**Background**

A brand that sells household goods online wants a robot that vacuums and wet-mops the floors of flats, maps rooms in the dark and drives itself back to a charging dock. It ships by parcel, and no dealer sets it up. Robots of this kind come back because hair jams them, because they wedge under furniture, or because they arrive broken.

**Goals**

- Vacuum and mop in one run. Hold at least 0.45 l of dust, and carry 0.2 kg of dust and 0.24 kg of water.
- Fan rated at 2,500 Pa. The robot is rated at 14.4 V and 40 W, and cleans for an hour at that power.
- Drive at 0.25 m/s or faster and cross door sills of 20 mm.
- Sweep right up to a skirting board alongside.
- Notice a touch of 5 N on the nose or a flank, and notice furniture too low to pass.
- The owner can clear hair from the brushes and any free-running wheel with at most a screwdriver, and can empty the dust without turning the robot over.

**Constraints**

- 200,000 a year. Factory cost at most 80 euros with dock, without charger.
- Passes under furniture with 110 mm of clearance and turns round in a gap of 400 mm, soft bristles aside.
- Robot and dock together weigh no more than 4 kg.
- The brand supplies the charger: 20 V, 1 A, with a 5.5 x 2.1 mm plug.
- Survives a drop of 0.8 m in its carton. The lithium battery must be cleared for parcels under UN 38.3.
- The maker moulds plastics and assembles small appliances by hand. The largest press closes with 450 t, and there is no paint shop.

The designer's answer:

**What the flat asks for**

Robot and dock may weigh 4 kg. I plan on 3.4 kg for the robot and 0.2 kg for the dock. With 0.44 kg of dust and water the robot weighs 3.84 kg, or 38 N. Three cases size it: steady driving with a wet mop dragging, a 20 mm sill, and a nose light enough to lose its castor.

An hour at 40 W needs 40 Wh. Four 18650 cells in series give 14.4 V x 3.2 Ah = 46 Wh. I buy them as a finished pack with protection board and thermistor, because UN 38.3 then rests on the supplier's certificate.

**A disc with a turret**

A square-fronted body puts the brush nearer the corners. At 350 mm wide, though, its front corners stand 175 x 1.41 = 247 mm from the point it turns about, so it needs almost 500 mm to turn. A disc of 350 mm with the wheels on its centre line turns in its own outline.

Mapping in the dark rules out a camera alone. I buy a rotating laser scanner complete with motor and belt, since developing one would eat the cost target. It must see all round, so it looks out between 82 and 89 mm, above top plates at 80. Its cap ends at 97, inside the 110 allowed.

Dirt goes straight back: roller, bin, filter, blower, rear grille. A bin drawn out of the tail would compete with the water tank for the same opening. So the bin lifts out through a lid on top, and the flat tank slides onto rails below the tail.

**Drive, sills and a light nose**

Each wheel has a brushed 2 W can motor, which is cheaper than a brushless one with its driver. Four gear stages give 3 x 3 x 3 x 2.33 = 63 to 1. From 5,000 rpm that is 79 rpm, or 0.29 m/s on a 35 mm tyre radius. The motor gives 3.8 mN m; times 63, at about 0.66 efficiency, that is 0.158 N m against the 0.15 I rate. Both tyres then push with 8.6 N. Rolling takes about 4 N, and the rest is for the mop and brushes.

The bridges limit current to 0.92 A, which caps torque at 0.6 N m and the last tooth load at 0.6 / 0.0112 = 54 N. That last compound gear is glass-filled PA6; the other moulded wheel gears are acetal. A 686 ball bearing carries the axle beside the wheel.

A rigid wheel would hang in the air once the belly sits on a sill. So the gear case is a swing arm, 52 mm from pivot to axle, that drops 28 degrees, or 24 mm. Its spring has a rate of 0.54 N/mm and is stretched 36 mm between its hooks, which makes 19 N. Through levers of 27 and 52 mm that presses the raised tyre down with 10 N.

Bin, blower and tank sit behind the axle, so the nose is light. A rear skid would rub on the floor. The mass limit has room for a steel bar instead: 104 x 25 x 16 mm, 320 g, 116 mm ahead of the axle. It adds 3.1 x 116 / 129 = 2.8 N to the castor. I estimate 3.7 N there with a full bin and no tank, enough against the dock's two contacts, which push up with 1.5 N each. A full tank's water alone takes 2.4 x 100 / 129 = 1.9 N of that away. At most 1.8 N is left, and less with the tank's own weight. The contacts push with 3, so the mop must then help to hold the tail up. Its lift has to be worked out, or the bar must grow. Docking like that is to be tested.

**Hair, dust and water**

The roller turns at 1,200 rpm. Its 7 W motor gives 7 mN m; through 8 to 1 and three meshes about 41 mN m arrive, against 40 needed. As the efficiency is assumed, that shows no margin: I must measure it or fit a stronger motor. It runs in a 6800 bearing at the drive end and a 688 at the other. Its frame rides on the floor by its own weight and can rise 4.8 mm. The guard pulls off by hand; the roller then slides 5.1 mm sideways out of its drive and drops out. The castor pulls out of its bush, and its axle unsnaps.

The side brush runs at 190 rpm through 30 to 1, with about 37 mN m available for 30. Its tufts reach 119 + 76 = 195 mm from the centre line, 20 mm past the body's side. One screw holds it.

One 36/12-tooth compound gear serves five places in the four drives, so one mould makes them all. Teeth and pins get silicone grease with PTFE.

The mop pad is 4 mm thick in a gap of 3, so the tank presses it on the floor. A bead along its front edge slides into a groove, and hook tape holds it behind.

**Feeling furniture**

The bumper wraps the front half and moves back 4 mm. A steel leaf spring returns it, and two switches trip after 2.3 mm. The leaves give 0.26 N/mm x (7.4 preload + 2.3) = 2.5 N, plus the switches. Guides that only allowed straight travel would miss a push on the flank. So the side pegs are only forward stops: the bumper turns 0.75 degrees about the far peg, and the near switch, 225 mm away, is pushed 2.9 mm.

The turret cap tilts back 1.15 degrees about pins ahead of it. Low furniture that catches it presses a switch.

**Moulding and building it**

At 200,000 a year every plastic part earns a mould. The top shell, less its openings, covers 0.067 m²; at an assumed 40 MPa that is 2.7 MN. The press gives 4.4, so it gets one cavity. Top shell, bumper, chassis and bottom cover are PC-ABS for the parcel drop, and most hidden parts are cheaper ABS. With no paint shop, the lid and front panel are PC from polished cavities. A slide forms the parallel grille holes.

The cliff sensors go into the chassis from below. Counterweight and wheel modules go in from above, then roller drive, side drive, ducts, blower, board and laser. The top shell takes ten screws from below, and the bumper hangs on its deck. Turned over, the robot gets battery, bottom cover, roller, castor and side brush.

Ready-made looms lie in slots and forks of the chassis. Wheel plugs have 8 poles, side looms 9 and the rear loom 10, so hands on the line can't swap those kinds. The battery comes out once the tank, the side brush and eight cover screws are off. A wheel module needs the top shell off, which makes it a workshop job.

**Against the brief**

- Dust volume, 0.45 l: shown only as gross room. 195 x 41 x 50 mm plus 195 x 27 x 20 mm is 0.50 l. The inlet flap opens into it, so the usable share is to be tested; under 0.45 l the bin must grow.
- Water, 0.24 kg: met on paper, 0.25 l. With a top and floor of 2.2 mm, about 24,000 mm² x 10 mm, less pump and baffles, would leave 0.23 l. So both are 1.7 mm, except above the two hook tapes, which are sunk into the floor. That adds 24,000 x 1 - 2,400 x 0.5 = 23,000 mm³, or 23 ml. That a tank takes 0.24 l, and the stiffness of top and floor, are to be tested.
- Fan, 2,500 Pa: met by the bought unit's rating. Suction at the floor is to be tested.
- One hour at 40 W: met with a new pack, 69 minutes. With every load at its rated current, 3.1 A, it is 62. That is 45 W, though, over the 40 W rating, so the blower must be capped; that isn't in the model yet.
- Speed: met, 0.29 m/s against 0.25, while mop and brushes drag under 4.6 N. That drag must be measured.
- Sills of 20 mm: not shown yet for a square edge. With 17 N on a tyre it takes 17 x 0.0316 = 0.54 N m, and I have 0.6; with 0.5 it would stop at about 16 mm. Fully loaded, a tyre carries up to 38 / 2 = 19 N and takes all 0.6. What castor and mop carry must be worked out, or the current limit raised, with stronger last gears. Plain grip would take a friction of 31.6 / 15 = 2.1, so the tyre's lugs hook the edge. They run straight across, as staggered rows would keep the edge out of each other's grooves. At the sill's height a lug's tip is 31.6 mm ahead of the axle and the groove's floor 29.4, so the lug lands 2.2 mm behind the edge. The climb over a square 20 mm edge is to be tested, and so are the last gears at 54 N. Rounded sills are to be tested, taken slowly and within 45 degrees of square.
- Skirting: met, 20 mm of overlap.
- Touch within 5 N: about 2.5 N plus switches at the nose; nose and flanks to be tested.
- Low furniture: switch provided; force to be tested. An edge 77.2 to 80 mm up meets only the fixed front panel, so the bumper must rise to cover it.
- Hair and emptying: met for brushes, castor and bin. Wheels have only overlapping lips.
- Height: met, 97 mm. Turning circle: met, 350 mm for the body and 386 with the side brush's rubber arms, against 400.
- Mass 3.6 kg: met.
- Charger: met by the dock's 5.5 x 2.1 jack, drawing 0.6 of the 1 A at 20 V.
- Carton drop: to be tested, once carton and padding are designed. UN 38.3: to be shown by the pack supplier's certificate.
- 80 euros: not costed; parts, moulds and labour must be summed before release. The bought scanner, brushed motors and shared gear serve it.

Three other weak spots remain. The plastic anchors of the wheel springs are loaded for life, so creep needs a long test. The last wheel mesh has little tooth overlap when its parts scatter, so its tolerances must be added up before moulds are cut. And a dock of 0.2 kg can be pushed away, so it should stand against a wall.

design.py (build123d, millimetres) builds the pieces and their assembly, and ends with product, the parts list, where each made piece names the folder of its shop programs. Its other words: bodies: what moves as one, the first standing still; joins: how the copies of a body hold; joints: a tree, each at 0 in the pose drawn; after: joints that move first; flexible: thin and springy; stops: copies that meet at the end of a range; couples: gears, screws, belts and cables; followers: pushed along until they touch; rolls: how it runs on the floor; springs: their two ends; cables: drawn only; order: each copy with the way it comes from, and how far; show: about six seconds of the product at work; along: threaded on before the wire is fixed; bends: pressed aside as the other moves; limbs: a latch, tab or flap that bends as part of its piece; yearly: how many are made in a year; spec: the ratings, loads, sizes and flows of such a product; turn: leaves its place by turning; drives: what moves each axis; tools: tool points with their payload. Part 1 of 4:

FILE: design.py
"""Round robot vacuum and mop with a laser turret, nose on its charging dock. x: right, y: forward, z: up."""
from functools import cache
from math import acos, atan2, cos, degrees, hypot, pi, radians, sin, sqrt, tan

from build123d import *
from build123d import SkipClean


# Mouldings
SHELL, WALL, THIN, RIB = 2.8, 2, 1.7, 1.4
DRAFT = 0.6
PLAY = 0.2  # on the diameter of a moulded running fit
GRIP, PIN_GRIP = 0.06, 0.02  # on the diameter of a moulded press fit, and of one round a small steel pin
BIG, SMALL = 2.9, 2.2  # thread-forming screws
PILOT = {BIG: 2.3, SMALL: 1.7}
CLEAR = {BIG: 3.2, SMALL: 2.5}
BOSS = {BIG: 6.2, SMALL: 4.8}

# Body
BODY_R, SKIRT_Z = 175, 18
UNDER_Z = 10  # floor clearance
FLOOR_Z, FLOOR_TOP, RIM_TOP = 20, 22.8, 28  # chassis
RIM_R, RIM_Y = 166, -5  # the front wall stands back by the bumper's travel
TAIL_R = 171.6  # chassis inside the rear wall
DECK_Z, DECK_TOP = 72.4, 75
PLATE_R, PLATE_Z, TOP_Z = 166, 77.5, 80
GAP_REAR, GAP_FRONT = -11.5, -2.5  # between rear wall and bumper
SEAM, SEAM_GAP = [(113, 51), (131, 39)], 0.8
NOTCH_W = 46  # finger notch under the lid
GRILLE_Z, GRILLE_PITCH, GRILLE_STEP, GRILLE_D = 46.5, 3.2, 1.1, 2
GRILLE_ROWS = [7, 9, *[11] * 77, 9, 7]
TURRET_Y, TURRET_R, TURRET_FOOT_R, TURRET_TOP = 51, 40.5, 47.5, 97
SLOT_Z, SLOT_TOP, TURRET_POSTS = 82, 89, (10, 90, 170, 270)
BUTTON_Y, BUTTON_X, BUTTON_SIZE = 127, 12, (48, 15)
HINGE_X, HINGE_Y, HINGE_Z, HINGE_W, LID_OPEN = 100, 66, 74, 6, 95
NECK_R, HINGE_L, HINGE_RIB = (17, 20, 26), 46, 3
HINGE_FLOAT = 0.5  # the right hinge locates the lid; the left has so much more room to each side
LID_MAGNET_AT, LID_MAGNET = (0, -156), (6, 2)
CUP_Z = 67.5  # the panel's bosses and the guard's springs stand in cups of the deck
PANEL_SCREWS = [(s * x, y) for s in (1, -1) for x, y in ((112, 92), (40, 138), (HINGE_X - 9, 56), (HINGE_X + 9, 56))]
PANEL_FLOAT = (5.8, 2.9)  # the two bosses at the nose locate the panel; cup and screw hole of the others
# The turret guard tilts back about two pins ahead of it, against two springs, and presses a switch.
TILT_X, TILT_Y, TILT_Z, TILT_PIN_D, TILT, TURRET_FOOT_Z = (35.5, 41), 103, 76.2, 2.3, 1.15, 77
GUARD_WING, GUARD_WING_Z, GUARD_REST = [(40, 54), (55, 54), (55, 62), (50.5, 79), (35.2, 98), (35.2, 104.4), (27, 104.4), (18, 88)], (76.1, 77.3), (52, 57)
GUARD_SPRINGS, GUARD_SPRING_D, GUARD_SPRING_WIRE, GUARD_SPRING_COILS, GUARD_SPRING_FREE = [(-46, 77), (46, 77)], 4.4, 0.4, 7, 12
TURRET_SWITCH_AT = (28, 13.7)
TOWER_Z = 62
TOWERS = [(s * x, y) for s in (1, -1) for x, y in ((60, 134), (134, 76), (157, -51), (128, -102), (48, -158))]
COVER_FRONT_SCREWS = [(s * x, y) for s in (1, -1) for x, y in ((25.5, 44), (58, 114))]
COVER_REAR_SCREWS = [(s * x, y) for s in (1, -1) for x, y in ((120, -84), (34.5, -160))]
# ribs as (height, lines)
CHASSIS_RIBS = [
    (58, [((105.5, -72), (154.8, -72)), ((-105.5, -72), (-154.8, -72)), ((105.5, -88.9), (140, -97)), ((-105.5, -88.9), (-140, -97)), ((66, -88.9), (66, -157.3)), ((97, -88.9), (97, -112))]),
    (40, [((-69.4, 90), (-132.3, 90)), ((-90, 90), (-90, 127)), ((-69.4, 74), (-103, 74)), ((69.4, 74), (103, 74)),
          ((-66, 53), (66, 53)), ((-12, 33), (-12, 60.6)), ((12, 33), (12, 60.6)), ((-54, 33), (-54, 60.6)), ((54, 33), (54, 60.6))]),
    (32, [((-46, 101.4), (-46, 121)), ((46, 101.4), (46, 121)), ((-90, 106), (-46, 106))]),
    (27, [((-76, -88.9), (-76, -152.7)), ((-135, -104.5), (-34, -104.5)), ((-110, -130), (-34, -130)), ((34, -104), (66, -104)), ((34, -136), (66, -136))])]
COVER_RIBS = [*(((x, 31), (x, 58)) for x in range(-90, 91, 36)), ((-104, 58), (104, 58)), ((-112, 104), (84, 104)), ((-92, 58), (-92, 124)), ((84, 58), (84, 104))]
STEP_Y = -42  # the underside steps up for the tank
TOUCH_X, TOUCH_GAP = 72, 1.3  # bumper switches, and the idle travel before them

# Bumper
BUMPER_Z, BUMPER_TOP, BUMPER_TRAVEL = 30, 77.2, 4
BUMPER_SCREW_R, BUMPER_HEADINGS, BUMPER_BOSS_TOP = 169.6, (11, 29, 58, 90, 122, 151, 169), 40
# Two pegs guide the nose fore and aft. The side pegs are only forward stops, so a push on a flank rocks that side back onto its switch.
GUIDE_X, GUIDE_Y, PEG_X, PEG_Y, PEG_D, BUMPER_TOWER_D = 25, 155, 153.2, 44, 3.6, 7.1
BUMPER_ROCK, BUMPER_SWAY = 0.75, 1.6  # degrees; and the side pegs' room to each side
TONGUE_X, TONGUE_Y, TONGUE_Z = (24, 36), 152, (75.1, 77)  # two tongues carry the nose on the deck
NOSE_RAMP_X, NOSE_RAMP_R = 120, 167.3  # half the width of the strip's long ramp, and where it ends
WINDOW_Z, WINDOW_SIZE = 53, (44, 14)
LEAF_T, LEAF_Y, LEAF_Z, LEAF_ROOT, LEAF_TIP, LEAF_BEND_R = 0.4, 157.6, (33.6, 38), 13, 60, 2.4
LEAF_PRELOAD = 9  # degrees that the free leaves are bent further
NOSE_SCREWS, NOSE_Z = [(9, 149), (-9, 149)], 41.5

# Teeth, pins and plain journals of all four gear trains take silicone grease with PTFE before their covers go on.
# Gears as (module, teeth, shift)
PINION, COMPOUND = (0.5, 12, 0.3), (0.5, 36, -0.3)
SECOND_PINION, FINAL_WHEEL, FINAL_PINION = (0.6, 10, 0.3), (0.6, 30, -0.3), (0.8, 12, 0.3)
WHEEL_GEAR, SIDE_GEAR, IDLER, ROLLER_GEAR = (0.8, 28, -0.3), (0.5, 40, -0.3), (0.5, 42, -0.3), (0.5, 32, 0.3)
GEAR_W, GEAR_STEP, GEAR_H, PINION_H = 2.7, 3.1, 6, 3.2
SECOND_H, FINAL_W, FINAL_H, PIN_D = 6.9, 3.5, 8.5, 2
# faces of the RF-370, RS-385 and RF-500 motors: shaft, bearing boss and its height, thread and its pitch, distance between the two screws
WHEEL_FACE, ROLLER_FACE, SIDE_FACE = (2, 6.4, 1.5, 3, 0.5, 17), (2.3, 10, 2.5, 2.5, 0.45, 16), (2, 6.4, 1.5, 2, 0.4, 17)
# length of the gear pins, and the floor of each one's seat
ARM_PINS, ROLLER_PINS, SIDE_PINS = (14, (0.6, 1.2, 4.6)), (10, (1.6, 1.6)), (12, (23.5, 24.1))
PIN_SLOT = (2.5, 2.1)  # in a gear case's cover, along the train and across it

# Wheel modules
TYRE_R, TYRE_W, HUB_R, LUGS = 35, 18, 31, 18
ARM_X, ARM_L, ARM_DROP = 127, 52, 28
CASE_H, COLLAR_L, COLLAR_D, TRUNNION_D = 17.3, 23, 27.6, 8
WHEEL_STATIONS, WHEEL_LEVEL = (0, 12, 24, 36, ARM_L), 2.3
CASE_SCREWS, CASE_SINK, CASE_CUP_D = [(x, s * y) for s in (1, -1) for x, y in ((40, 11.8), (5.6, 10.6))], 2, 6.8
HORN, HORN_W, HORN_PEG_D = (6, 27), 9, 5  # ahead of and above the pivot
AXLE_D, AXLE_FLAT, AXLE_COLLAR_D, AXLE_JOURNAL_D = 6, 2.2, 8, 4
AXLE_Z = (-14.5, -6.5, -1, 12.4, 17, 19)  # end, flat's end, collar, gear seat, journal, end
WELL_X, WELL_OUT = 106, 146.8
WHEEL_WELL = [(WELL_X, -38), (130, -38), (130, -17), (WELL_OUT, -17), (WELL_OUT, 66), (WELL_X, 67.2)]
HOUSING_ROOF, HOUSING_SCREWS = 52.2, [(116, 73.5), (116, -44.5), (139, -25)]
SPRING_X, SPRING_POST_Y, SPRING_D, SPRING_WIRE, SPRING_COILS, SPRING_FREE = 136, -9, 7, 0.8, 32, 38
SPRING_POST_T = 4  # along the spring's pull
SWITCH_SIZE, SWITCH_PLUNGER, SWITCH_SOCKET, SWITCH_TRAVEL = (5.8, 6.5, 12.8), 9, 4.8, 3.2

# Roller module
ROLLER_L, ROLLER_R, ROLLER_Z, CORE_R, CHEVRON = 168, 19, 19, 10.5, 6
HOOD_R, FLANGE_Z, GUARD_Z, FRAME_X, FRAME_Y = 21, 9, 5, (-86, 102), (-37, 28)
BAY = (-104, 104, -40, 30)
FLOAT_X, FLOAT_Y, FLOAT_Z, FLOAT_ANGLE, FLOAT_DROP = 72, 50, 27, 5.5, 1
FLOAT_PIN_D, PIVOT_CAP_Z = 4, 29.2
PIVOT_SCREWS = [(s * (FLOAT_X + 6), FLOAT_Y + 8) for s in (1, -1)]
THROAT, THROAT_Z, BELLOWS_Z = (-43, 43, -21, -7), 41.5, (5.5, 10.2, 13)
ROLLER_STATIONS, ROLLER_SLOPE, ROLLER_LEVEL, ROLLER_CASE_H = (0, 18.5, 32, 44), 53, 3.6, 10.8
ROLLER_CASE_SCREWS = [(8, 11.8), (8, -11.8), (56, 0)]
DRIVE_SQUARE, DRIVE_L, ROLLER_SLIDE = 5, 6.5, 5.1  # the roller slides out of its socket by so much, and then drops out
END_CAP_L, END_CAP_R = 10.8, 7.9
LUG_Y, LUG_Z = 25.2, 14.5
LATCH_X, LATCH_W, LATCH_Y, LATCH_Z, BARB = 56, 7, 25, 19, 0.8
GUARD_RAMP = (21, 8.5)  # where it starts, and its height at the front edge
WIRE_X, WIRE_Z, WIRE_Y, WIRE_D, LIP_Y, LIP_T = 28, 3.5, 20, 1.2, -17.7, 1.2
WIRE_TOP, WIRE_HEAD = 8.7, (2, 0.5)
FELTS, FELT_SIZE, FELT_Z = [(x, -24) for x in (-74, -27, 27, 74)], (8, 6, 1.5), 3.9
FINGER_HOLE, GUARD_SLITS = (38, 64, -34.6, -28), (-56, 0, 56)

# Side brush
BRUSH_AT, BRUSH_R, BRUSH_ARM_R, BRUSH_TURN = (119, 96), 76, 40, -20.5
TUFT_ROOT, TUFT_Z, TUFT_T, TUFT_SLOPE = 5, 4, 1.2, 12  # its length in the arm, and its height there
SQUARE, SQUARE_Z, BRUSH_SEAT_Z, HUB_FLANGE_Z = 4.4, (6, 9.8), 4.5, (4.2, 5.6)
SIDE_HEADING, SIDE_STATIONS, SIDE_CASE_TOP, SIDE_EAR_Z = 152, (0, 13, 25, 37), 35.3, 33.3
SIDE_EARS = [(6, 16.5), (26, 18.5), (57.5, 0)]

# Caster
CASTER_Y, CASTER_WELL_R, CASTER_ROOF, CASTER_TRAIL, CASTER_R, CASTER_W = 135, 23, 31, 6, 10, 20
STEM_D, STEM_Z, STEM_COLLAR_D, STEM_GROOVE_D, BUSH_TOP = 4, (23, 29.6, 31, 41.05, 41.65, 44), 7, 3.2, 41
CLIP_D, CLIP_WIRE, CASTER_AXLE = 4.7, 0.45, (3, 30)
FORK_Z, FORK_RAMP_R, FORK_RAMP = 7, 17, 42  # its underside; the radius about the roller at which its ramp starts, and the slope

# Counterweight on the caster's well
WEIGHT_Y, WEIGHT_SIZE, WEIGHT_SCREW_X, WEIGHT_SEAT, WEIGHT_BORES = 116, (104, 25, 16), 32, 9.5, (3.5, 8)

# Air path
BIN_X, BIN_Y, BIN_TOP, BIN_WALL = 99, (-83.8, 0), 74.3, 1.6
BIN_LID_Z, BIN_SEAL_T, BIN_GUIDE_Y = 75.3, 1.5, -70
BIN_OPENING_X, CATCH_Y, CATCH_W, CATCH_Z = 104, -47, 12, 62
BIN_FLOOR = [(1, 53), (-26.5, 53), (-27.2, 27), (-31, FLOOR_TOP)]
BIN_HINGE_X, BIN_HINGE_Y, BIN_KNUCKLE_R, BIN_LID_OPEN = 84, -86.7, 2.7, 270
BIN_KNUCKLES = (6, 6.4, 12.4)  # widths of the bin's knuckle, and inside and outside the lid's two
BIN_PIN, BIN_PIN_GRIP = (2, 12), 0.01  # its knurl holds it: a tighter seat would crack the PC
BIN_LATCH_W, BIN_LATCH_Y, BIN_LATCH_Z, BIN_LUG_W, BIN_LUG = 24, (0.15, 1.75), (50, 60), 12, 1.2
FILTER_X, FILTER_Z, FILTER_T = 56, 28.5, 10
DUCT_Y, DUCT_X, DUCT_TOP = -85.5, 66, 72.2
BLOWER_AT, BLOWER_Z, BLOWER_HEADING, BLOWER_R, BLOWER_EAR, SPOUT_Y, EYE_D = (0, -131), 43, 200, 34, 41, -21, 30
MAGNET_AT, BIN_MAGNET, HALL_Y = (86, -76.8), (8, 3), -91.8

# Tank
TANK_Z, TANK_X, TANK_R, TANK_WALL, TANK_FRONT = (3, 15.9, 17.6), 143, (154, 168), 2.2, STEP_Y - 0.3
# The tray's front is a ramp for thresholds. Above it, its ledge and the top's skirt make a groove for the mop's bead.
TRAY_FRONT, TANK_RAMP, LEDGE_Z, SKIRT_T = -47.5, [(-44.7, 10.6), (-55.5, 3)], 11.9, 1.5
MOP_R, MOP_FRONT, MOP_T, BEAD_D, HEM_T, HEM_END = 149, -59.5, 4, 3, 0.6, -66
RAIL_X, RAIL_Y, DETENT_ROOT_Y, DETENT, DETENT_T = 147.8, (-78, -58), -71.4, 0.9, 2.3
STUDS, FILLER_AT, PUMP_AT, VENT_AT = [(118, -60), (130, -60)], (-88, -92), (0, -70), (22, -110)
PIN_TAIL_Z, PIN_SOCKET_L = 26, 8
STUD = [(0, 0.8), (2.7, 0.8), (3, 0.5), (3, 0), (1.5, 0), (1.5, -4.2), (1.2, -4.5), (0, -4.5)]
TAPE_X, TAPE_Y, TAPE_SIZE, TAPE_Z = 60, -100, (50, 20), (2.6, 3.8)

# Electrics
BATTERY_WELL, BATTERY_ROOF, BATTERY_SIZE = (-68.4, 68.4, 61.6, 100.4), 34, (136, 38, 20)
BATTERY_PLUG, BATTERY_LEAD_Y = (-79.5, 78, FLOOR_Z - 5.75 / 2), 67
PAD_X, PAD_Y, PAD_W, PAD_T = 38, 127, 15, 0.5
PAD_TAB, PAD_SHOULDER = (2.8, 7), (5, 0.8)  # a 2.8 x 0.5 tab to DIN 46244
CARRIER_W, CARRIER_FLOOR, CARRIER_PINS, CARRIER_PIN_D, RECEPTACLE_L = 22, 11.8, [(2, 10.8), (2, -10.8)], 2.2, 13
LASER_Z, LASER_SCREWS = 58, [(s * x, y) for s in (1, -1) for x, y in ((40, 36), (30, 86))]
CLIFFS = [(s * x, y, 90 + s * (turn - 90)) for s in (1, -1) for x, y, turn in ((43, 147, -16), (154.5, 19, 90), (154.5, -25.5, 90))]
CLIFF_SIZE, CLIFF_WING_Z, CLIFF_TOP, CLIFF_SOCKET = (22, 9), 18.5, 31, 7
SPEAKER_HEADING, SPEAKER_R, SPEAKER_SIZE = -58, 160, (10, 36, 36)
HALL_SIZE, WALL_SENSOR, WALL_SOCKET = (12, 3, 12), (153, 165.4, -10.5, -3.5), (156.2, -7)
BOARD_Z, BOARD_T = 52, 1.6
BOARD = [(-116, 76), (-44, 76), (-38, 93), (38, 93), (44, 76), (98, 76), (98, 94), (66, 94), (66, 125), (52, 125), (52, 139), (38, 149),
         (-38, 149), (-52, 139), (-52, 125), (-96, 125), (-116, 102)]
SHIELD_SCREWS = [(0, 98), (32, 135), (-32, 135)]
BOARD_SCREWS = [(-108, 97), (56, 88), *SHIELD_SCREWS]
# JST PH and XH plugs as (pitch, width, height of the socket, height when plugged); those of the main board as (x, y, poles)
# Wheel, side loom and rear loom plugs lie within reach of each other, so each kind has its own number of poles.
PH, XH, SOCKET_DEPTH = (2, 4.5, 6, 8), (2.5, 5.75, 7, 9.8), 2.5
PLUGS = {"left wheel": (-104, 81, 8), "blower": (-87, 81, 4), "roller": (-76, 81, 2), "battery": (-61, 81, 7), "left loom": (-93, 107, 9), "charge": (-20, 98, 2),
         "laser": (20, 98, 6), "rear loom": (74, 89.5, 10), "right wheel": (84, 81, 8), "side brush": (90, 89.5, 2), "right loom": (54, 119, 9), "receiver": (0, 144, 4),
         "turret": (34, 98, 2)}
# The side looms lie in slots of the ribs and in a fork outside each wheel, and between a fence and a tower ahead of it: twelve lanes, three wide.
LOOM_WAY, LOOM_Z, LANE, FORK_Y = [(92, -104), (110, -104), (143, -46), (154.5, -20), (154.5, 14), (152.5, 40), (147.5, 57), (140, 68), (123, 68)], 55.2, 1.5, 2

# Dock
DOCK_Y, DOCK_W, DOCK_D, DOCK_H, DOCK_R = 204, 130, 54, 93, 17
DOCK_WINDOW_Z, DOCK_WINDOW_END, DOCK_CAP_Z = 18, -3, 90.2
SOCKET_Y, SOCKET_Z, SOCKET_D, SOCKET_X = 5.5, 16, 14, 58
FOOT_Y, FOOT_H, SOLE_Z = -99, 7, (0.5, 2.1)
DOCK_TOWERS, DOCK_TOWER_Z = [(38.5, 14), (-38.5, 14)], 80
DOCK_BOARD, DOCK_BOARD_SCREWS = (-32, 32, -20, 2), [(27, -9), (-27, -9)]  # about the board's own origin
DOCK_BOARD_Y, DOCK_BOARD_Z, BEACON_X = 14, 46, 16
BAFFLE_Y, BAFFLE_Z, BAFFLE_T, BAFFLE_SLIT = (-22.6, -6.3), (42, 55.5), 1.4, 1.2
CONTACT_T, CONTACT_W, CONTACT_Z, CONTACT_BEND_R = 0.8, 8, 2.8, 1.6
CONTACT_SEAT_Z, CONTACT_SCREW_Y, CONTACT_LEAD_Y = 7.2, -8, -13.5
CONTACT_PRELOAD = 4.5  # degrees that a free contact is bent further at its root, for 1.5 N on the pad


# ---------------------------------------------------------------- sketches and features
def rect(x0, x1, y0, y1, r=0):
    with BuildSketch() as sketch:
        with Locations(((x0 + x1) / 2, (y0 + y1) / 2)):
            Rectangle(abs(x1 - x0), abs(y1 - y0))
        if r:
            fillet(sketch.vertices(), r)
    return sketch.sketch


def tile(at, w, h, r=0):
    return rect(at[0] - w / 2, at[0] + w / 2, at[1] - h / 2, at[1] + h / 2, r)


def discs(d, *places):
    with BuildSketch() as sketch:
        with Locations(*(places or [(0, 0)])):
            Circle(d / 2)
    return sketch.sketch


def outline(points, r=0):
    """A closed outline; a point given as a pair of points is an arc through the first to the second."""
    edges, here = [], points[0]
    for there in [*points[1:], points[0]]:
        if isinstance(there[0], tuple):
            edges.append(Edge.make_three_point_arc(here, *there))
            there = there[1]
        elif there != here:
            edges.append(Edge.make_line(here, there))
        here = there
    with BuildSketch() as sketch:
        add(Face(Wire(edges)))
        if r:
            fillet(sketch.vertices(), r)
    return sketch.sketch


def polar(r, heading, about=(0, 0)):
    return about[0] + r * cos(radians(heading)), about[1] + r * sin(radians(heading))


def link(a, ra, b, rb):
    """Two circles and their tangents."""
    way = degrees(atan2(b[1] - a[1], b[0] - a[0]))
    side = degrees(acos((ra - rb) / hypot(b[0] - a[0], b[1] - a[1])))
    return outline([polar(ra, way + side, a), (polar(ra, way + 180, a), polar(ra, way - side, a)), polar(rb, way - side, b), (polar(rb, way, b), polar(rb, way + side, b))])


def ribs(lines, t):
    return [Pos((x0 + x1) / 2, (y0 + y1) / 2) * Rot(0, 0, degrees(atan2(y1 - y0, x1 - x0))) * tile((0, 0), hypot(x1 - x0, y1 - y0), t) for (x0, y0), (x1, y1) in lines]


def oblong(at, w, h):
    return link((at[0] - (w - h) / 2, at[1]), h / 2, (at[0] + (w - h) / 2, at[1]), h / 2)


def both(sketch):
    """A sketch and its mirror image across the centre line."""
    return [sketch, sketch.mirror(Plane.YZ)]


def ahead(y):
    return rect(-300, 300, y, 300)


def behind(y):
    return rect(-300, 300, -300, y)


def prisms(sketches, z0, z1, draft=DRAFT, on=Plane.XY):
    """Sketches at z0 extruded to z1, narrowing by the draft."""
    solids = []
    for sketch in sketches if isinstance(sketches, list) else [sketches]:
        for face in sketch.faces():
            face = face if face.normal_at().Z > 0 else -face
            solid = extrude(face, amount=abs(z1 - z0), taper=draft, mode=Mode.PRIVATE).solid()
            solids.append(on.location * Pos(0, 0, z0) * (solid if z1 > z0 else solid.mirror(Plane.XY)))
    return solids


def pad(sketches, z0, z1, draft=DRAFT, on=Plane.XY):
    add(prisms(sketches, z0, z1, draft, on))


def pocket(sketches, z0, z1, draft=DRAFT, on=Plane.XY):
    add(prisms(sketches, z0, z1, draft, on), mode=Mode.SUBTRACT)


def trim(sketch, z0, z1, draft=DRAFT, on=Plane.XY):
    add(prisms(sketch, z0, z1, draft, on), mode=Mode.INTERSECT)


def plate(sketches, z0, z1, on=Plane.XY):
    pad(sketches, z0, z1, 0, on)


def pierce(sketches, z0, z1, on=Plane.XY):
    pocket(sketches, z0, z1, 0, on)


def turned(profile, places=((0, 0),), mode=Mode.ADD, on=Plane.XY):
    """A profile of (radius, z) revolved about an upright axis at each place."""
    solid = revolve(Plane.XZ * outline(profile), Axis.Z, mode=Mode.PRIVATE).solid()
    add([on.location * Pos(*at) * solid for at in places], mode=mode)


def lean(height):
    return abs(height) * tan(radians(DRAFT))


def pilots(places, mouth, floor, screw, on=Plane.XY):
    """Blind holes with a lead-in for thread-forming screws."""
    r, way = PILOT[screw] / 2, 1 if mouth > floor else -1
    turned([(0, floor), (r + lean(4) - lean(mouth - floor), floor), (r + lean(3.6), mouth - 0.4 * way), (r + 0.4, mouth), (0, mouth)], places, Mode.SUBTRACT, on)


def bosses(places, root, tip, screw=BIG):
    pad(discs(BOSS[screw] + 2 * lean(tip - root), *places), root, tip)
    pilots(places, tip, root, screw)


def posts(places, under, tip, screw=BIG):
    """Tall screw bosses, cored from below."""
    pad(discs(7 + 2 * lean(tip - under), *places), under, tip)
    pocket(discs(3.8 + 2 * lean(tip - under), *places), under, tip - 11.5)
    pilots(places, tip, tip - 10, screw)


def cups(places, mouth, seat, bore, screw=BIG, wall=1.5, hole=None):
    """Drafted cups from mouth to a seat that a screw passes through."""
    way, wide = 1 if seat > mouth else -1, bore + 2 * lean(seat - mouth)
    pad(discs(wide + 2 * wall, *places), mouth + way * 0.5, seat + way * WALL)
    pocket(discs(wide, *places), mouth, seat)
    pierce(discs(hole or CLEAR[screw], *places), seat, seat + way * WALL)


def fence(outer, inner, z0, z1):
    """A wall between two outlines that thins toward z1."""
    with BuildPart() as wall:
        pad(outer, z0, z1)
        pocket(inner, z1, z0)
    add(wall.part)


def rim_plan(inset=0):
    return discs(2 * (RIM_R - inset), (0, RIM_Y))


def radial(heading, about=(0, 0)):
    """The upright plane through a point whose normal has that heading; its y is height."""
    return Plane(origin=(*about, 0), x_dir=(*polar(1, heading + 90), 0), z_dir=(*polar(1, heading), 0))


# ---------------------------------------------------------------- top shell, plates and turret guard
def skirt_notches():
    """Outline and height of each notch in the front skirt: receiver, return spring, bumper switches (which it holds down), side brush drive, the bumper's side bosses."""
    return [(rect(-18, 18, 150, 200), 62), (rect(-48, 48, 140, 200), 43), *((s, FLOOR_TOP + SWITCH_SIZE[2] + 0.1) for s in both(rect(TOUCH_X - 6, TOUCH_X + 6, 132, 200))),
            (Rot(0, 0, 40) * rect(148, 200, -14.5, 18), 39), *((s, BUMPER_BOSS_TOP + 1) for heading in BUMPER_HEADINGS[:2] for s in both(Rot(0, 0, heading) * rect(158, 200, -8, 4)))]


def turret_switch_plan(grow):
    (x, y), (w, _, length) = TURRET_SWITCH_AT, SWITCH_SIZE
    return tile((x + SWITCH_PLUNGER - length / 2, y), length + 2 * grow, w + 2 * grow)


def turret_socket():
    return TURRET_SWITCH_AT[0] + SWITCH_PLUNGER - SWITCH_SOCKET, TURRET_SWITCH_AT[1]


def bin_hinge_plans(grow):
    return both(tile((BIN_HINGE_X, BIN_HINGE_Y), BIN_KNUCKLES[2] + 2 * grow, 2 * (BIN_KNUCKLE_R + grow)))


def grille_holes(column):
    """Their diameter and places (x, z). They are parallel for one slide, and finer where they meet the wall aslant."""
    (x, y), rows = grille_at(column), GRILLE_ROWS[column]
    return GRILLE_D * sqrt(-y / hypot(x, y)), [(x, GRILLE_Z + (row - rows // 2) * GRILLE_PITCH) for row in range(rows)]


def grille_at(column):
    return polar(BODY_R - WALL, 270 + (column - len(GRILLE_ROWS) // 2) * GRILLE_STEP)


def grille_band(first, count, grow=0):
    """The rear wall where these columns stand."""
    z0, z1 = GRILLE_Z - 6 * GRILLE_PITCH, GRILLE_Z + 6 * GRILLE_PITCH
    r0, r1 = BODY_R - lean(z0 - SKIRT_Z), BODY_R - lean(z1 - SKIRT_Z)
    with BuildPart() as band:
        turned([(r0 - WALL - grow, z0), (r0 + grow, z0), (r1 + grow, z1), (r1 - WALL - grow, z1)])
        trim(rect(grille_at(first - 0.5)[0], grille_at(first + count - 0.5)[0], -200, 0), z0 - 1, z1 + 1, 0)
    return band.part


def grille_panel(first):
    with BuildPart() as panel:
        add(grille_band(first, 3))
        pierce([discs(d, *places) for d, places in map(grille_holes, range(first, first + 3))], 100, BODY_R + 1, Plane.XZ)
    return panel.part.solid()


def plain_top_shell(grille_wall=WALL):
    shoulder = 68
    outer, inner = BODY_R - lean(shoulder - SKIRT_Z), BODY_R - SHELL - lean(shoulder - SKIRT_Z)
    with BuildPart() as room:
        turned([(0, SKIRT_Z), (BODY_R - SHELL, SKIRT_Z), (inner, shoulder), ((171.1, 71.8), (169.9, 74)), (168.4, DECK_Z), (0, DECK_Z)])
        pocket(ahead(GAP_REAR - WALL - 0.6), TOP_Z, SKIRT_Z - 1)
    with BuildPart() as shell:
        # rear wall with its rounded rim
        turned([(0, SKIRT_Z), (BODY_R, SKIRT_Z), (outer, shoulder), ((173.4, 74), (170.6, PLATE_Z)), (167.3, PLATE_Z), (167.1, DECK_TOP), (0, DECK_TOP)])
        pocket(ahead(GAP_REAR - 0.6), TOP_Z, SKIRT_Z - 1)
        pocket(rect(-NOTCH_W / 2, NOTCH_W / 2, -180, -160) & discs(341), TOP_Z, DECK_TOP + 0.7)
        # front skirt behind the bumper
        pad(rim_plan(), RIM_TOP, DECK_TOP)
        add(room.part, mode=Mode.SUBTRACT)
        pocket(rim_plan(1.6), RIM_TOP - 1, DECK_Z)
        # the wall is thinner behind the grille
        pocket(discs(2 * (BODY_R - grille_wall)) & rect(grille_at(-2)[0], -grille_at(-2)[0], -200, -100), SKIRT_Z, shoulder - 1)
        pocket(rim_plan(-0.5), SKIRT_Z - 1, RIM_TOP)
        for notch, top in skirt_notches():
            pocket(notch, RIM_TOP - 1, top)
        # bin opening; its front wall is the roller frame's upper stop
        pad(rect(-102, 102, 1.3, 3.6), DECK_Z, 56)
        pad(both(rect(20, 40, 1.5, 3.4)), 56, float_stop())
        pierce(rect(-BIN_OPENING_X, BIN_OPENING_X, BIN_Y[0] - 1, 1.3, 2), DECK_Z, DECK_TOP)
        # room for the latch and the hinges of the bin's lid
        pad(rect(-BIN_LATCH_W / 2 - 4, BIN_LATCH_W / 2 + 4, 2, 4.6), DECK_Z, 56)
        pocket(rect(-BIN_LATCH_W / 2 - 1.5, BIN_LATCH_W / 2 + 1.5, 0, 2.6), 55, DECK_TOP)
        pierce(bin_hinge_plans(0.8), DECK_Z, DECK_TOP)
        # wedges that press the bin against its gasket, and aprons for its catches
        for x in (-66, 54):
            plate(outline([(1.4, DECK_Z), (0.1, DECK_Z), (0.1, DECK_Z + 1.3), (1.4, DECK_TOP)]), x, x + 12, Plane.YZ)
        pad(both(tile((BIN_OPENING_X + WALL / 2, CATCH_Y), WALL, CATCH_W + 2)), DECK_Z, CATCH_Z)
        # ribs that hold down the drop switches and the speaker; seat of the lid's magnet
        x, tip = drop_switch_at()
        pad(both(tile((x + 2.2, tip - SWITCH_TRAVEL - SWITCH_SIZE[1] / 2), 1.6, 6)), DECK_Z, HOUSING_ROOF + SWITCH_SIZE[2] + 0.1)
        pad(Rot(0, 0, SPEAKER_HEADING) * tile((SPEAKER_R, -4), 9, 1.8), DECK_Z, FLOOR_TOP + SPEAKER_SIZE[2] + 0.1)
        plate(discs(LID_MAGNET[0] + 3, LID_MAGNET_AT), DECK_Z, DECK_Z - 0.8)
        pierce(discs(LID_MAGNET[0] + 0.15, LID_MAGNET_AT), DECK_TOP - LID_MAGNET[1], DECK_TOP)
        # turret and button openings, hinge slots and cradles
        pierce([discs(78, (0, TURRET_Y)), discs(5.6, (BUTTON_X, BUTTON_Y), (-BUTTON_X, BUTTON_Y))], DECK_Z, DECK_TOP)
        pad(both(tile((HINGE_X, HINGE_Y), 20, 7)), DECK_Z, HINGE_Z - 3.2)
        for x, room in ((HINGE_X, 0), (-HINGE_X, HINGE_FLOAT)):
            cradle, neck, rib = 16.6 + 2 * room, HINGE_W / 2 + 0.25 + room, HINGE_RIB / 2 + 0.5 + room
            with Locations((x, HINGE_Y, HINGE_Z)):
                Cylinder(1.5 + PLAY / 2, cradle, rotation=(0, 90, 0), mode=Mode.SUBTRACT)
            pierce(tile((x, HINGE_Y), cradle, 3 + PLAY), HINGE_Z, DECK_TOP)
            pocket(rect(x - neck, x + neck, HINGE_Y - NECK_R[2] - 0.6, HINGE_Y + 10), DECK_TOP, HINGE_Z - 4)
            pierce(rect(x - rib, x + rib, HINGE_Y - HINGE_L, HINGE_Y - NECK_R[1]), DECK_Z, DECK_TOP)
        cups([at for at in PANEL_SCREWS if at[1] > BUTTON_Y], DECK_TOP, CUP_Z, BOSS[SMALL] + 0.4, SMALL)
        cups([at for at in PANEL_SCREWS if at[1] < BUTTON_Y], DECK_TOP, CUP_Z, PANEL_FLOAT[0], SMALL, hole=PANEL_FLOAT[1])
        # cradles of the turret guard's pins, and the seats of its springs and its switch
        plate([s for way in (1, -1) for s in both(rect(*TILT_X, TILT_Y + way * (TILT_PIN_D + PLAY) / 2, TILT_Y + way * 2.6))], DECK_TOP, PLATE_Z - 0.1)
        floor = TURRET_FOOT_Z - SWITCH_TRAVEL - SWITCH_SIZE[1]
        pad([discs(GUARD_SPRING_D + 3.8, *GUARD_SPRINGS), turret_switch_plan(1.6)], DECK_Z, CUP_Z - WALL)
        pocket(discs(GUARD_SPRING_D + 0.6, *GUARD_SPRINGS), DECK_TOP, CUP_Z)
        pocket(turret_switch_plan(0.2), DECK_TOP, floor + 2.8)
        pierce(turret_switch_plan(-GRIP / 2), floor, floor + 2.8)
        pierce(tile(turret_socket(), 5, 4.4), CUP_Z - WALL, floor)
        bosses(TOWERS, DECK_Z, TOWER_Z)
    return shell.part


def make_top_shell():
    *left, middle = [grille_panel(first) for first in range(0, len(GRILLE_ROWS) // 2, 3)]
    with BuildPart() as shell:
        add(plain_top_shell())
        # exhaust grille, in panels of three columns
        add(grille_band(0, len(GRILLE_ROWS), 1), mode=Mode.SUBTRACT)
        with SkipClean():
            add(shell.part.fuse(*left, middle, *(panel.mirror(Plane.YZ) for panel in left), glue=True), clean=False, mode=Mode.REPLACE)
    return shell.part


def seam(shift):
    """All that lies ahead of the seam between the top plates."""
    (x0, y0), (x1, y1) = SEAM
    return Pos(0, shift) * outline([(-190, y1), (-x1, y1), (-x0, y0), (x0, y0), (x1, y1), (190, y1), (190, 190), (-190, 190)], 8)


def top_plate():
    turned([(PLATE_R, PLATE_Z), (PLATE_R - 0.1, TOP_Z - 1.1), ((164.2, 79.65), (162, TOP_Z)), (0, TOP_Z), (0, PLATE_Z)])
    pierce(discs(2 * TURRET_FOOT_R + 1, (0, TURRET_Y)), PLATE_Z, TOP_Z)


def make_lid():
    with BuildPart() as lid:
        top_plate()
        pierce(seam(-SEAM_GAP / 2), PLATE_Z, TOP_Z)
        # lip that rests on the deck, ribs, and the seats of the hinge arms and the magnet
        plate((discs(2 * PLATE_R - 1) - discs(2 * PLATE_R - 4)) & behind(GAP_REAR - 2), PLATE_Z, DECK_TOP)
        plate([*both(rect(110, 111.2, -110, 30)), rect(-111.2, 111.2, -95, -93.8), *both(rect(36, 37.2, -155, -94))], PLATE_Z, DECK_TOP + 0.4)
        end = HINGE_Y - HINGE_L - 0.05
        plate(both(tile((HINGE_X, end + 5.7), HINGE_W + 2.9, 14.2) - tile((HINGE_X, end + 10), HINGE_W + 0.2, 20)), PLATE_Z, PLATE_Z - 1.6)
        plate(discs(LID_MAGNET[0] + 2.6, LID_MAGNET_AT) - discs(LID_MAGNET[0] + 0.15, LID_MAGNET_AT), PLATE_Z, PLATE_Z - 1.6)
    return lid.part


def make_front_panel():
    with BuildPart() as panel:
        top_plate()
        trim(seam(SEAM_GAP / 2), PLATE_Z, TOP_Z, 0)
        pierce(oblong((0, BUTTON_Y), *BUTTON_SIZE), PLATE_Z, TOP_Z)
        # bosses, ribs (the foremost backs the bumper's lip), and the pads that close the hinge cradles
        bosses(PANEL_SCREWS, PLATE_Z, CUP_Z, SMALL)
        plate([rect(-104, 104, 106, 107.6), *both(rect(120, 121.6, 56, 92)), rect(-20, 20, 156, 157.6)], PLATE_Z, DECK_TOP)
        plate([s for side in (-6, 6) for s in both(tile((HINGE_X + side, HINGE_Y), RIB, 7))], PLATE_Z, HINGE_Z + 1.7)
    return panel.part


def make_button_pad():
    w, h = BUTTON_SIZE
    with BuildPart() as keys:
        plate(oblong((0, 0), w - 0.6, h - 0.6), PLATE_Z - 0.5, TOP_Z - 0.8)
        # a brim trapped under the panel, and a plunger for each switch
        plate(oblong((0, 0), w + 8, h + 8), DECK_TOP, PLATE_Z)
        pierce(oblong((0, 0), w + 2, h + 2), DECK_TOP, PLATE_Z - 0.9)
        pad(discs(5, (BUTTON_X, 0), (-BUTTON_X, 0)), PLATE_Z - 0.9, BOARD_Z + BOARD_T + 9.7)
    return keys.part


def make_lid_hinge():
    """A gooseneck of T section that swings the lid clear of the panel."""
    r0, r1, r2 = NECK_R
    under, turn = PLATE_Z - HINGE_Z, Rot(0, 0, -LID_OPEN)
    sweep_of_neck = outline([(0, 0), polar(40, -LID_OPEN), (40, -40), (40, under), (0, under)])
    with BuildPart() as hinge:
        with BuildSketch():
            add((discs(2 * r1) - discs(2 * r0)) & sweep_of_neck)
            # the arm's face is the stop under the panel
            add(turn * outline([(0, -0.4), (r1 - 0.5, 0), (r1 - 0.5, under), (8, under), (0, 2.6)]))
            Circle(3)
            add(rect(r0 + 1, HINGE_L, under - 2.2, under))
            fillet(vertices().sort_by_distance(polar(r0, 12 - LID_OPEN))[0], 1.2)
        extrude(amount=HINGE_W / 2, both=True)
        with BuildSketch():
            add((discs(2 * r2) - discs(2 * r1 - 2)) & sweep_of_neck)
            add(discs(2 * r2) & turn * outline([(0, 1), (0, -2.8), (12, -6.5), (30, -6.5), (30, 1)]))
            add(outline([(r1, under), (r1, under - 6.4), (r2 + 4, under - 6.4), (HINGE_L - 1, under - 2.8), (HINGE_L - 1, under)]))
        extrude(amount=HINGE_RIB / 2, both=True)
        pierce(discs(3 - PIN_GRIP), -HINGE_W, HINGE_W)
    return hinge.part


def make_turret_guard():
    local, (under, top) = Pos(0, -TURRET_Y), GUARD_WING_Z
    post_side = outline([(-2.1, SLOT_Z - 3), (2.1, SLOT_Z - 3), (2.2, SLOT_TOP - 1.5), ((2.65, SLOT_TOP - 0.45), (3.7, SLOT_TOP)), (-3.7, SLOT_TOP),
                         ((-2.65, SLOT_TOP - 0.45), (-2.2, SLOT_TOP - 1.5))])
    with BuildPart() as post:
        turned([(TURRET_R - WALL, SLOT_TOP), (TURRET_R - WALL + 0.4, SLOT_Z - 2.2), (TURRET_R + 1, SLOT_Z - 2.2), (TURRET_R + 0.5, SLOT_Z), (TURRET_R, SLOT_TOP)])
        trim(post_side, 30, 50, 0, Plane.YZ)
    with BuildPart() as guard:
        # cap, and the flared foot whose bore passes it
        turned([(0, TURRET_TOP), (TURRET_R - 1.6, TURRET_TOP), ((TURRET_R - 0.65, TURRET_TOP - 0.4), (TURRET_R - 0.2, TURRET_TOP - 1.4)), (TURRET_R, SLOT_TOP),
                (TURRET_R - WALL, SLOT_TOP), (TURRET_R - WALL - 0.2, TURRET_TOP - THIN), (0, TURRET_TOP - THIN)])
        turned([(TURRET_R + 0.5, SLOT_Z), (TURRET_R + 1.3, SLOT_Z), ((44.2, 80.3), (TURRET_FOOT_R - 0.3, 79.4)), (TURRET_FOOT_R, TURRET_FOOT_Z),
                (TURRET_FOOT_R - WALL, TURRET_FOOT_Z), (TURRET_FOOT_R - WALL - 0.1, TOP_Z - 2), (TURRET_R + 0.6, SLOT_Z - 2.2)])
        add([Rot(0, 0, heading) * post.part for heading in TURRET_POSTS])
        # wings under the front panel, each with a pin, a spigot for its spring and a pip that rests on the panel
        plate(both(local * outline(GUARD_WING, 1) - discs(2 * (TURRET_FOOT_R - WALL + 0.2))), under, top)
        for s in (1, -1):
            plate(discs(TILT_PIN_D, (TILT_Y - TURRET_Y, TILT_Z)), s * (TILT_X[0] - 7), s * TILT_X[1], Plane.YZ)
        pad(local * discs(GUARD_SPRING_D - 2 * GUARD_SPRING_WIRE - 0.3, *GUARD_SPRINGS), under, under - 2.5, 5)
        plate(both(local * discs(3, GUARD_REST)), top, PLATE_Z)
    return guard.part


def make_guard_spring():
    with BuildPart() as spring:
        plate(discs(GUARD_SPRING_D) - discs(GUARD_SPRING_D - 2 * GUARD_SPRING_WIRE), 0, GUARD_WING_Z[0] - CUP_Z)
    return spring.part


# ---------------------------------------------------------------- bumper
def bumper_screws():
    return [polar(BUMPER_SCREW_R, heading) for heading in BUMPER_HEADINGS]


def tower_reliefs():
    """Room for the two side towers of each flank when it is pushed in."""
    (x0, y0), (x1, y1) = bumper_screws()[:2]
    r, inward = BUMPER_TOWER_D / 2 + 0.4, lambda y: (GUIDE_Y - y) * radians(BUMPER_ROCK)
    return [*both(rect(x0 - inward(y0) - r, BODY_R, y0 - BUMPER_TRAVEL - r - 0.4, y0 + r)), *both(discs(2 * r, (x1 - inward(y1), y1 - BUMPER_TRAVEL)))]


def bumper_wall_r(z):
    """Radius of the bumper's inner face."""
    return BODY_R - WALL - lean(z - BUMPER_Z)


def touch_y():
    """Tips of the bumper switches' plungers."""
    return sqrt(RIM_R ** 2 - TOUCH_X ** 2) + RIM_Y + SWITCH_TRAVEL


def make_bumper():
    shoulder, lip = 73.5, DECK_TOP + 0.3
    inner = bumper_wall_r(shoulder)
    with BuildPart() as tongues:
        pad(both(rect(*TONGUE_X, *TONGUE_Z)), inner, TONGUE_Y, on=radial(90))
        trim(discs(2 * inner - 1), shoulder, TOP_Z)
    with BuildPart() as bumper:
        turned([(BODY_R - WALL, BUMPER_Z), (BODY_R, BUMPER_Z), (inner + WALL, shoulder), ((173.8, 76), (171.6, BUMPER_TOP)), (163, BUMPER_TOP), (163, lip + 0.3),
                (171, lip), ((172.1, 74.7), (inner, shoulder))])
        add(tongues.part)
        # bosses for the strip and ribs for the switches
        pad([Rot(0, 0, heading) * rect(BUMPER_SCREW_R + 1, BODY_R - 1, -0.9, 0.9) for heading in BUMPER_HEADINGS], BUMPER_BOSS_TOP, BUMPER_Z)
        pad(discs(BOSS[SMALL] + 0.2, *bumper_screws()), BUMPER_BOSS_TOP, BUMPER_Z)
        pilots(bumper_screws(), BUMPER_Z, BUMPER_BOSS_TOP - 1.5, SMALL)
        pad(both(rect(TOUCH_X - 0.9, TOUCH_X + 0.9, touch_y() + TOUCH_GAP, 158)), BUMPER_BOSS_TOP, BUMPER_Z)
        pocket(behind(GAP_FRONT + 0.5), TOP_Z, BUMPER_Z - 1)
        # window for the dock's beacons, with a bevelled edge
        w, h = WINDOW_SIZE
        pierce(oblong((0, WINDOW_Z), w, h), 168, 176, radial(90))
        pocket(oblong((0, WINDOW_Z), w + 4.4, h + 4.4), 175.5, 173.3, 45, radial(90))
    return bumper.part


def make_bumper_window():
    """Dark, and clear to infrared."""
    w, h = WINDOW_SIZE
    with BuildPart() as face:
        plate(oblong((0, WINDOW_Z), w - 0.2, h - 0.2), 168, 176, radial(90))
        trim(discs(2 * (bumper_wall_r(BUMPER_Z) + 0.4)), BUMPER_Z, TOP_Z)
    with BuildPart() as window:
        plate(oblong((0, WINDOW_Z), w + 6, h + 6), 165, 176, radial(90))
        trim(discs(2 * (bumper_wall_r(BUMPER_Z) - 0.03)), BUMPER_Z, TOP_Z)
        add(face.part)
        pocket(discs(2 * (bumper_wall_r(BUMPER_Z) - 1.3)), BUMPER_Z, TOP_Z)
    return window.part

def make_bumper_strip():
    # the lower edge is a ramp that lifts the nose on a threshold of 20
    face = [(169.8, SKIRT_Z), (173.3, SKIRT_Z + 2.8), (BODY_R - 0.4, BUMPER_Z)]
    back, nose = [(171.7, SKIRT_Z + 3.7), (169.4, FLOOR_Z - 0.2)], rect(-NOSE_RAMP_X, NOSE_RAMP_X, 0, BODY_R)
    # across the nose the ramp is longer, so that the nose lifts before the bumper trips
    with BuildPart() as ramp:
        turned([(NOSE_RAMP_R, SKIRT_Z), (face[1][0], SKIRT_Z), face[1]])
        trim(nose, SKIRT_Z, BUMPER_Z)
    with BuildPart() as backing:
        turned([*back, (NOSE_RAMP_R + 0.4, back[1][1])])
        trim(nose, SKIRT_Z, BUMPER_Z)
    with BuildPart() as ends:
        turned([(169, SKIRT_Z), (BODY_R - 0.2, SKIRT_Z), (BODY_R, BUMPER_Z), (BODY_R - 1.6, BUMPER_Z), (172.4, SKIRT_Z + 3.2)])
        pocket(ahead(GAP_FRONT + 5), SKIRT_Z, BUMPER_Z)
    with BuildPart() as strip:
        turned([(167, SKIRT_Z), (174, SKIRT_Z), (176, BUMPER_Z), (BODY_R - 2.1, BUMPER_Z), *back, (167, FLOOR_Z - 0.2)])
        add(backing.part)
        pierce(rim_plan(-3), SKIRT_Z, FLOOR_Z)
        # screw towers, which are also the stops, and tabs whose pegs run in slots of the chassis
        pad(discs(BUMPER_TOWER_D, *bumper_screws()), SKIRT_Z, BUMPER_Z)
        pocket(discs(4.8, *bumper_screws()), SKIRT_Z, BUMPER_Z - WALL)
        pierce(discs(CLEAR[SMALL], *bumper_screws()), BUMPER_Z - WALL, BUMPER_Z)
        plate([*both(rect(PEG_X - 2.8, PEG_X + 11.4, PEG_Y - 3.5, PEG_Y + 3.5, 1)), *both(rect(GUIDE_X - 3, GUIDE_X + 3, GUIDE_Y - 3, GUIDE_Y + 12.6, 1))], SKIRT_Z, FLOOR_Z - 0.2)
        pad(discs(PEG_D, *mirrored([(PEG_X, PEG_Y), (GUIDE_X, GUIDE_Y)])), FLOOR_Z - 0.2, FLOOR_TOP + 0.5)
        # the sloping face runs out into full ends
        turned([(0, SKIRT_Z), *face, (0, BUMPER_Z)], mode=Mode.INTERSECT)
        add(ends.part)
        add(ramp.part, mode=Mode.SUBTRACT)
        pocket(behind(GAP_FRONT), SKIRT_Z, BUMPER_Z + 1)
    return strip.part


def leaf_angle():
    return degrees(atan2(sqrt(bumper_wall_r(LEAF_Z[1]) ** 2 - LEAF_TIP ** 2) - LEAF_Y - LEAF_T, LEAF_TIP - LEAF_ROOT))


def strip_profile(points, t, r):
    """The edge of a strip of thickness t that is bent along its middle line to an inside radius r."""
    with BuildSketch() as sketch:
        with BuildLine():
            FilletPolyline(*points, radius=r + t / 2)
        trace(line_width=t)
    return sketch.sketch


def make_bumper_spring():
    """Two leaves on one screwed tab."""
    y = LEAF_Y + LEAF_T / 2
    tip = y + (LEAF_TIP - LEAF_ROOT) * tan(radians(leaf_angle()))
    with BuildPart() as spring:
        plate(strip_profile([(-LEAF_TIP, tip), (-LEAF_ROOT, y), (LEAF_ROOT, y), (LEAF_TIP, tip)], LEAF_T, LEAF_BEND_R), *LEAF_Z)
        plate(strip_profile([(NOSE_SCREWS[0][1] - 4, NOSE_Z + LEAF_T / 2), (y, NOSE_Z + LEAF_T / 2), (y, LEAF_Z[1])], LEAF_T, LEAF_BEND_R), 1 - LEAF_ROOT, LEAF_ROOT - 1, Plane.YZ)
        pierce(discs(CLEAR[SMALL], *NOSE_SCREWS), NOSE_Z, NOSE_Z + LEAF_T)
    return spring.part


# ---------------------------------------------------------------- side brush
def tuft_place(k):
    return Rot(0, 0, 120 * k) * Pos(BRUSH_ARM_R - TUFT_ROOT, 0, TUFT_Z)


def make_side_tuft(free=False):
    """Free, it is straight and its tip stands 5 below the floor."""
    length, root, slope = BRUSH_R - BRUSH_ARM_R + TUFT_ROOT, TUFT_ROOT, tan(radians(TUFT_SLOPE))
    drop = TUFT_Z - TUFT_T / 2 - 0.05
    with BuildPart() as tuft:
        with BuildSketch(Plane.XZ):
            with BuildLine():
                if free:
                    Line((0, 0), (length + 1, -(length + 1) * slope))
                else:
                    FilletPolyline((0, 0), (drop / slope, -drop), (length + 1, -drop), radius=90)
            trace(line_width=TUFT_T)
        extrude(amount=7, both=True)
        trim(outline([(-1, -1.4), (root, -1.4), (root, -1.9), (length - 0.5, -6.2), ((length, 0), (length - 0.5, 6.2)), (root, 1.9), (root, 1.4), (-1, 1.4)]), -12, 2, 0)
    return tuft.part


def make_brush_hub():
    """The hard core of the brush, with a square socket and a sunk screw. The rubber keys into the notches of its flange."""
    (floor, top), (z0, z1) = SQUARE_Z, HUB_FLANGE_Z
    with BuildPart() as hub:
        turned([(0, 2.4), (5.9, 2.4), (6, z0), (10, z0), (10, z1), (4.9, z1), (4.8, top), (0, top)])
        pierce(discs(3.4, *(polar(10, 30 + 60 * k) for k in range(6))), z0, z1)
        pierce(tile((0, 0), SQUARE + 0.1, SQUARE + 0.1), floor, top)
        pierce(discs(5), 2.4, BRUSH_SEAT_Z)
        pierce(discs(CLEAR[SMALL]), BRUSH_SEAT_Z, floor)
    return hub.part


def make_side_brush():
    r = BRUSH_ARM_R
    with BuildPart() as arm:
        plate(outline([(11, 3.65), (r - 6, 2.6), (r - 0.4, 1.4), (r - 0.1, 3), (r - 0.3, 4.5), (r - 6, 5.9), (11, 6.6)]), -4, 4, Plane.XZ)
        trim(outline([(0, -3.6), (45, -2.4), (45, 2.4), (0, 3.6)]), 1, 7, 1)
    with BuildPart() as brush:
        # a dish round the hub's flange
        turned([(5, 2.4), (6.4, 2.4), (12.4, 3.6), (12.2, 9), (10.6, 9), (10.5, 6.8), (7.6, 6.8), (7.5, 5), (5, 5)])
        add([Rot(0, 0, 120 * k) * arm.part for k in range(3)])
        add([make_brush_hub(), *(tuft_place(k) * make_side_tuft() for k in range(3))], mode=Mode.SUBTRACT)
    return brush.part


# ---------------------------------------------------------------- laser scanner, a bought unit
def make_laser_base():
    """Base with the rotor's bearing, the belt's tunnel and the motor."""
    ears = [(x, y - TURRET_Y) for x, y in LASER_SCREWS]
    with BuildPart() as base:
        plate(link((0, 0), 37, (50, 0), 14), 0, 9)
        pierce(link((0, 0), 35, (50, 0), 12), 2, 7.5)
        pierce(discs(62), 2, 9)
        plate([link(at, 4.5, (at[0] / 2, at[1] / 2), 6) for at in ears], 0, 2)
        pierce(discs(7, *ears), 2, 9)
        pierce(discs(CLEAR[BIG], *ears), 0, 2)
        plate(discs(24.4, (50, 0)), 0, -13)
        plate(discs(20), 2, 8.8)
        plate(tile((0, 24), 12, 6), 0, -4)
    return base.part


def make_laser_rotor():
    with BuildPart() as rotor:
        turned([(10.05, 2.1), (28, 2.1), (28, 9.6), (34.5, 9.6), (34.5, 34), (33.5, 35), (0, 35), (0, 8.9), (10.05, 8.9)])
        # the windows of the laser and of its camera
        pierce(discs(7, (-12, 27.5)), 27, 36, radial(135))
        pierce(discs(9, (12, 27.5)), 27, 36, radial(135))
    return rotor.part


# ---------------------------------------------------------------- dock, about the middle of its tower
def dock_plan(inset=0):
    return tile((0, 0), DOCK_W - 2 * inset, DOCK_D - 2 * inset, DOCK_R - inset)


def foot_plan(inset=0):
    return rect(inset - DOCK_W / 2, DOCK_W / 2 - inset, FOOT_Y + inset, DOCK_D / 2 - inset, DOCK_R - inset)


def caster_bay(grow=0):
    return rect(-28 - grow, 28 + grow, FOOT_Y - 30, -40 + grow, 14 + grow)


def dock_lean(z):
    return lean(z - SOLE_Z[1])


def make_dock_body():
    under = SOLE_Z[1]
    with BuildPart() as hollow:
        pad(foot_plan(2.4), under, FOOT_H - 1.6, 45)
        pocket(caster_bay(1), FOOT_H - 1.6, under, 45)
    with BuildPart() as body:
        # low foot with a bay for the caster
        pad(foot_plan(0.2), under, FOOT_H, 45)
        pocket(caster_bay(), FOOT_H, under, 45)
        pad(dock_plan(), under, DOCK_CAP_Z)
        add(hollow.part, mode=Mode.SUBTRACT)
        pocket(dock_plan(3.5), under, SOCKET_Z)
        pocket(dock_plan(3.5 + lean(SOCKET_Z - under) - lean(DOCK_CAP_Z - SOCKET_Z)), DOCK_CAP_Z, SOCKET_Z)
        pocket(behind(DOCK_WINDOW_END + 0.4), DOCK_CAP_Z, DOCK_WINDOW_Z)
        pierce(both(tile((PAD_X, PAD_Y - DOCK_Y), CONTACT_W + 1.4, 21, 1)), FOOT_H - 2, FOOT_H)
        # sunk socket for the charger's plug
        socket = Plane.YZ.shift_origin((0, SOCKET_Y, SOCKET_Z))
        plate(discs(SOCKET_D + 3), SOCKET_X - 2, DOCK_W / 2 - 1.5, socket)
        pocket(discs(SOCKET_D), DOCK_W / 2, SOCKET_X, 1, socket)
        pierce(discs(8.2), SOCKET_X - 2, SOCKET_X, socket)
    return body.part


def make_dock_window():
    with BuildPart() as window:
        pad(dock_plan(dock_lean(DOCK_WINDOW_Z)), DOCK_WINDOW_Z, DOCK_CAP_Z)
        pocket(dock_plan(dock_lean(DOCK_WINDOW_Z) + SHELL), DOCK_WINDOW_Z, DOCK_CAP_Z)
        trim(behind(DOCK_WINDOW_END + 0.35), DOCK_CAP_Z, DOCK_WINDOW_Z)
    return window.part


def make_dock_cap():
    edge = dock_lean(DOCK_CAP_Z)
    with BuildPart() as cap:
        plate(dock_plan(edge), DOCK_CAP_Z, DOCK_H)
        fillet(cap.edges().group_by(Axis.Z)[-1], 0.8)
        # locating lip and bosses
        plate(dock_plan(edge + SHELL + 0.1) - dock_plan(edge + SHELL + 1.5), DOCK_CAP_Z, DOCK_CAP_Z - 2.8)
        bosses(DOCK_TOWERS, DOCK_CAP_Z, DOCK_TOWER_Z)
    return cap.part


# ---------------------------------------------------------------- chassis and bottom cover
def body_plan(inset=0):
    return [rim_plan(inset), discs(2 * (TAIL_R - inset)) & behind(GAP_REAR - 3 - inset)]


def wheel_well(grow=0):
    with BuildSketch() as well:
        add(outline(WHEEL_WELL, 2.5))
        if grow:
            offset(amount=grow)
    return well.sketch


def grown(box, by, r=0):
    return rect(box[0] - by, box[1] + by, box[2] - by, box[3] + by, r)


def cliff_plans(grow=0):
    return [Pos(x, y) * Rot(0, 0, turn) * tile((0, 0), CLIFF_SIZE[0] + 2 * grow, CLIFF_SIZE[1] + 2 * grow, 2 + grow) for x, y, turn in CLIFFS]


def switch_plan(x, tip, grow=0):
    w, d, _ = SWITCH_SIZE
    return tile((x, tip - SWITCH_TRAVEL - d / 2), w + 2 * grow, d + 2 * grow)


def speaker_plan(grow=0):
    return Rot(0, 0, SPEAKER_HEADING) * tile((SPEAKER_R, 0), SPEAKER_SIZE[0] + 2 * grow, SPEAKER_SIZE[1] + 2 * grow)


def hall_plan(grow=0):
    return tile((MAGNET_AT[0], HALL_Y), HALL_SIZE[0] + 2 * grow, HALL_SIZE[1] + 2 * grow)


def mirrored(places):
    return [*places, *((-x, y) for x, y in places)]


def side_ears():
    return [polar(y, SIDE_HEADING + 90, polar(x, SIDE_HEADING, BRUSH_AT)) for x, y in SIDE_EARS]


def blower_ears():
    return [polar(BLOWER_EAR, BLOWER_HEADING + turn, BLOWER_AT) for turn in (0, 180)]


def pad_leads():
    return mirrored([(PAD_X + (PAD_W - PAD_T) / 2, PAD_Y)])


def carrier_plan(grow=0, at=(0, 0)):
    return tile(at, CARRIER_W + 2 * grow, CARRIER_W + 2 * grow, 4 + grow)


def cradles(places, d, x0, x1):
    """Round seats across x, open upward, at places (y, z), on both sides."""
    for s in (1, -1):
        pierce([discs(d, at) + rect(at[0] - d / 2, at[0] + d / 2, at[1], at[1] + d) for at in places], s * x0, s * x1, Plane.YZ)
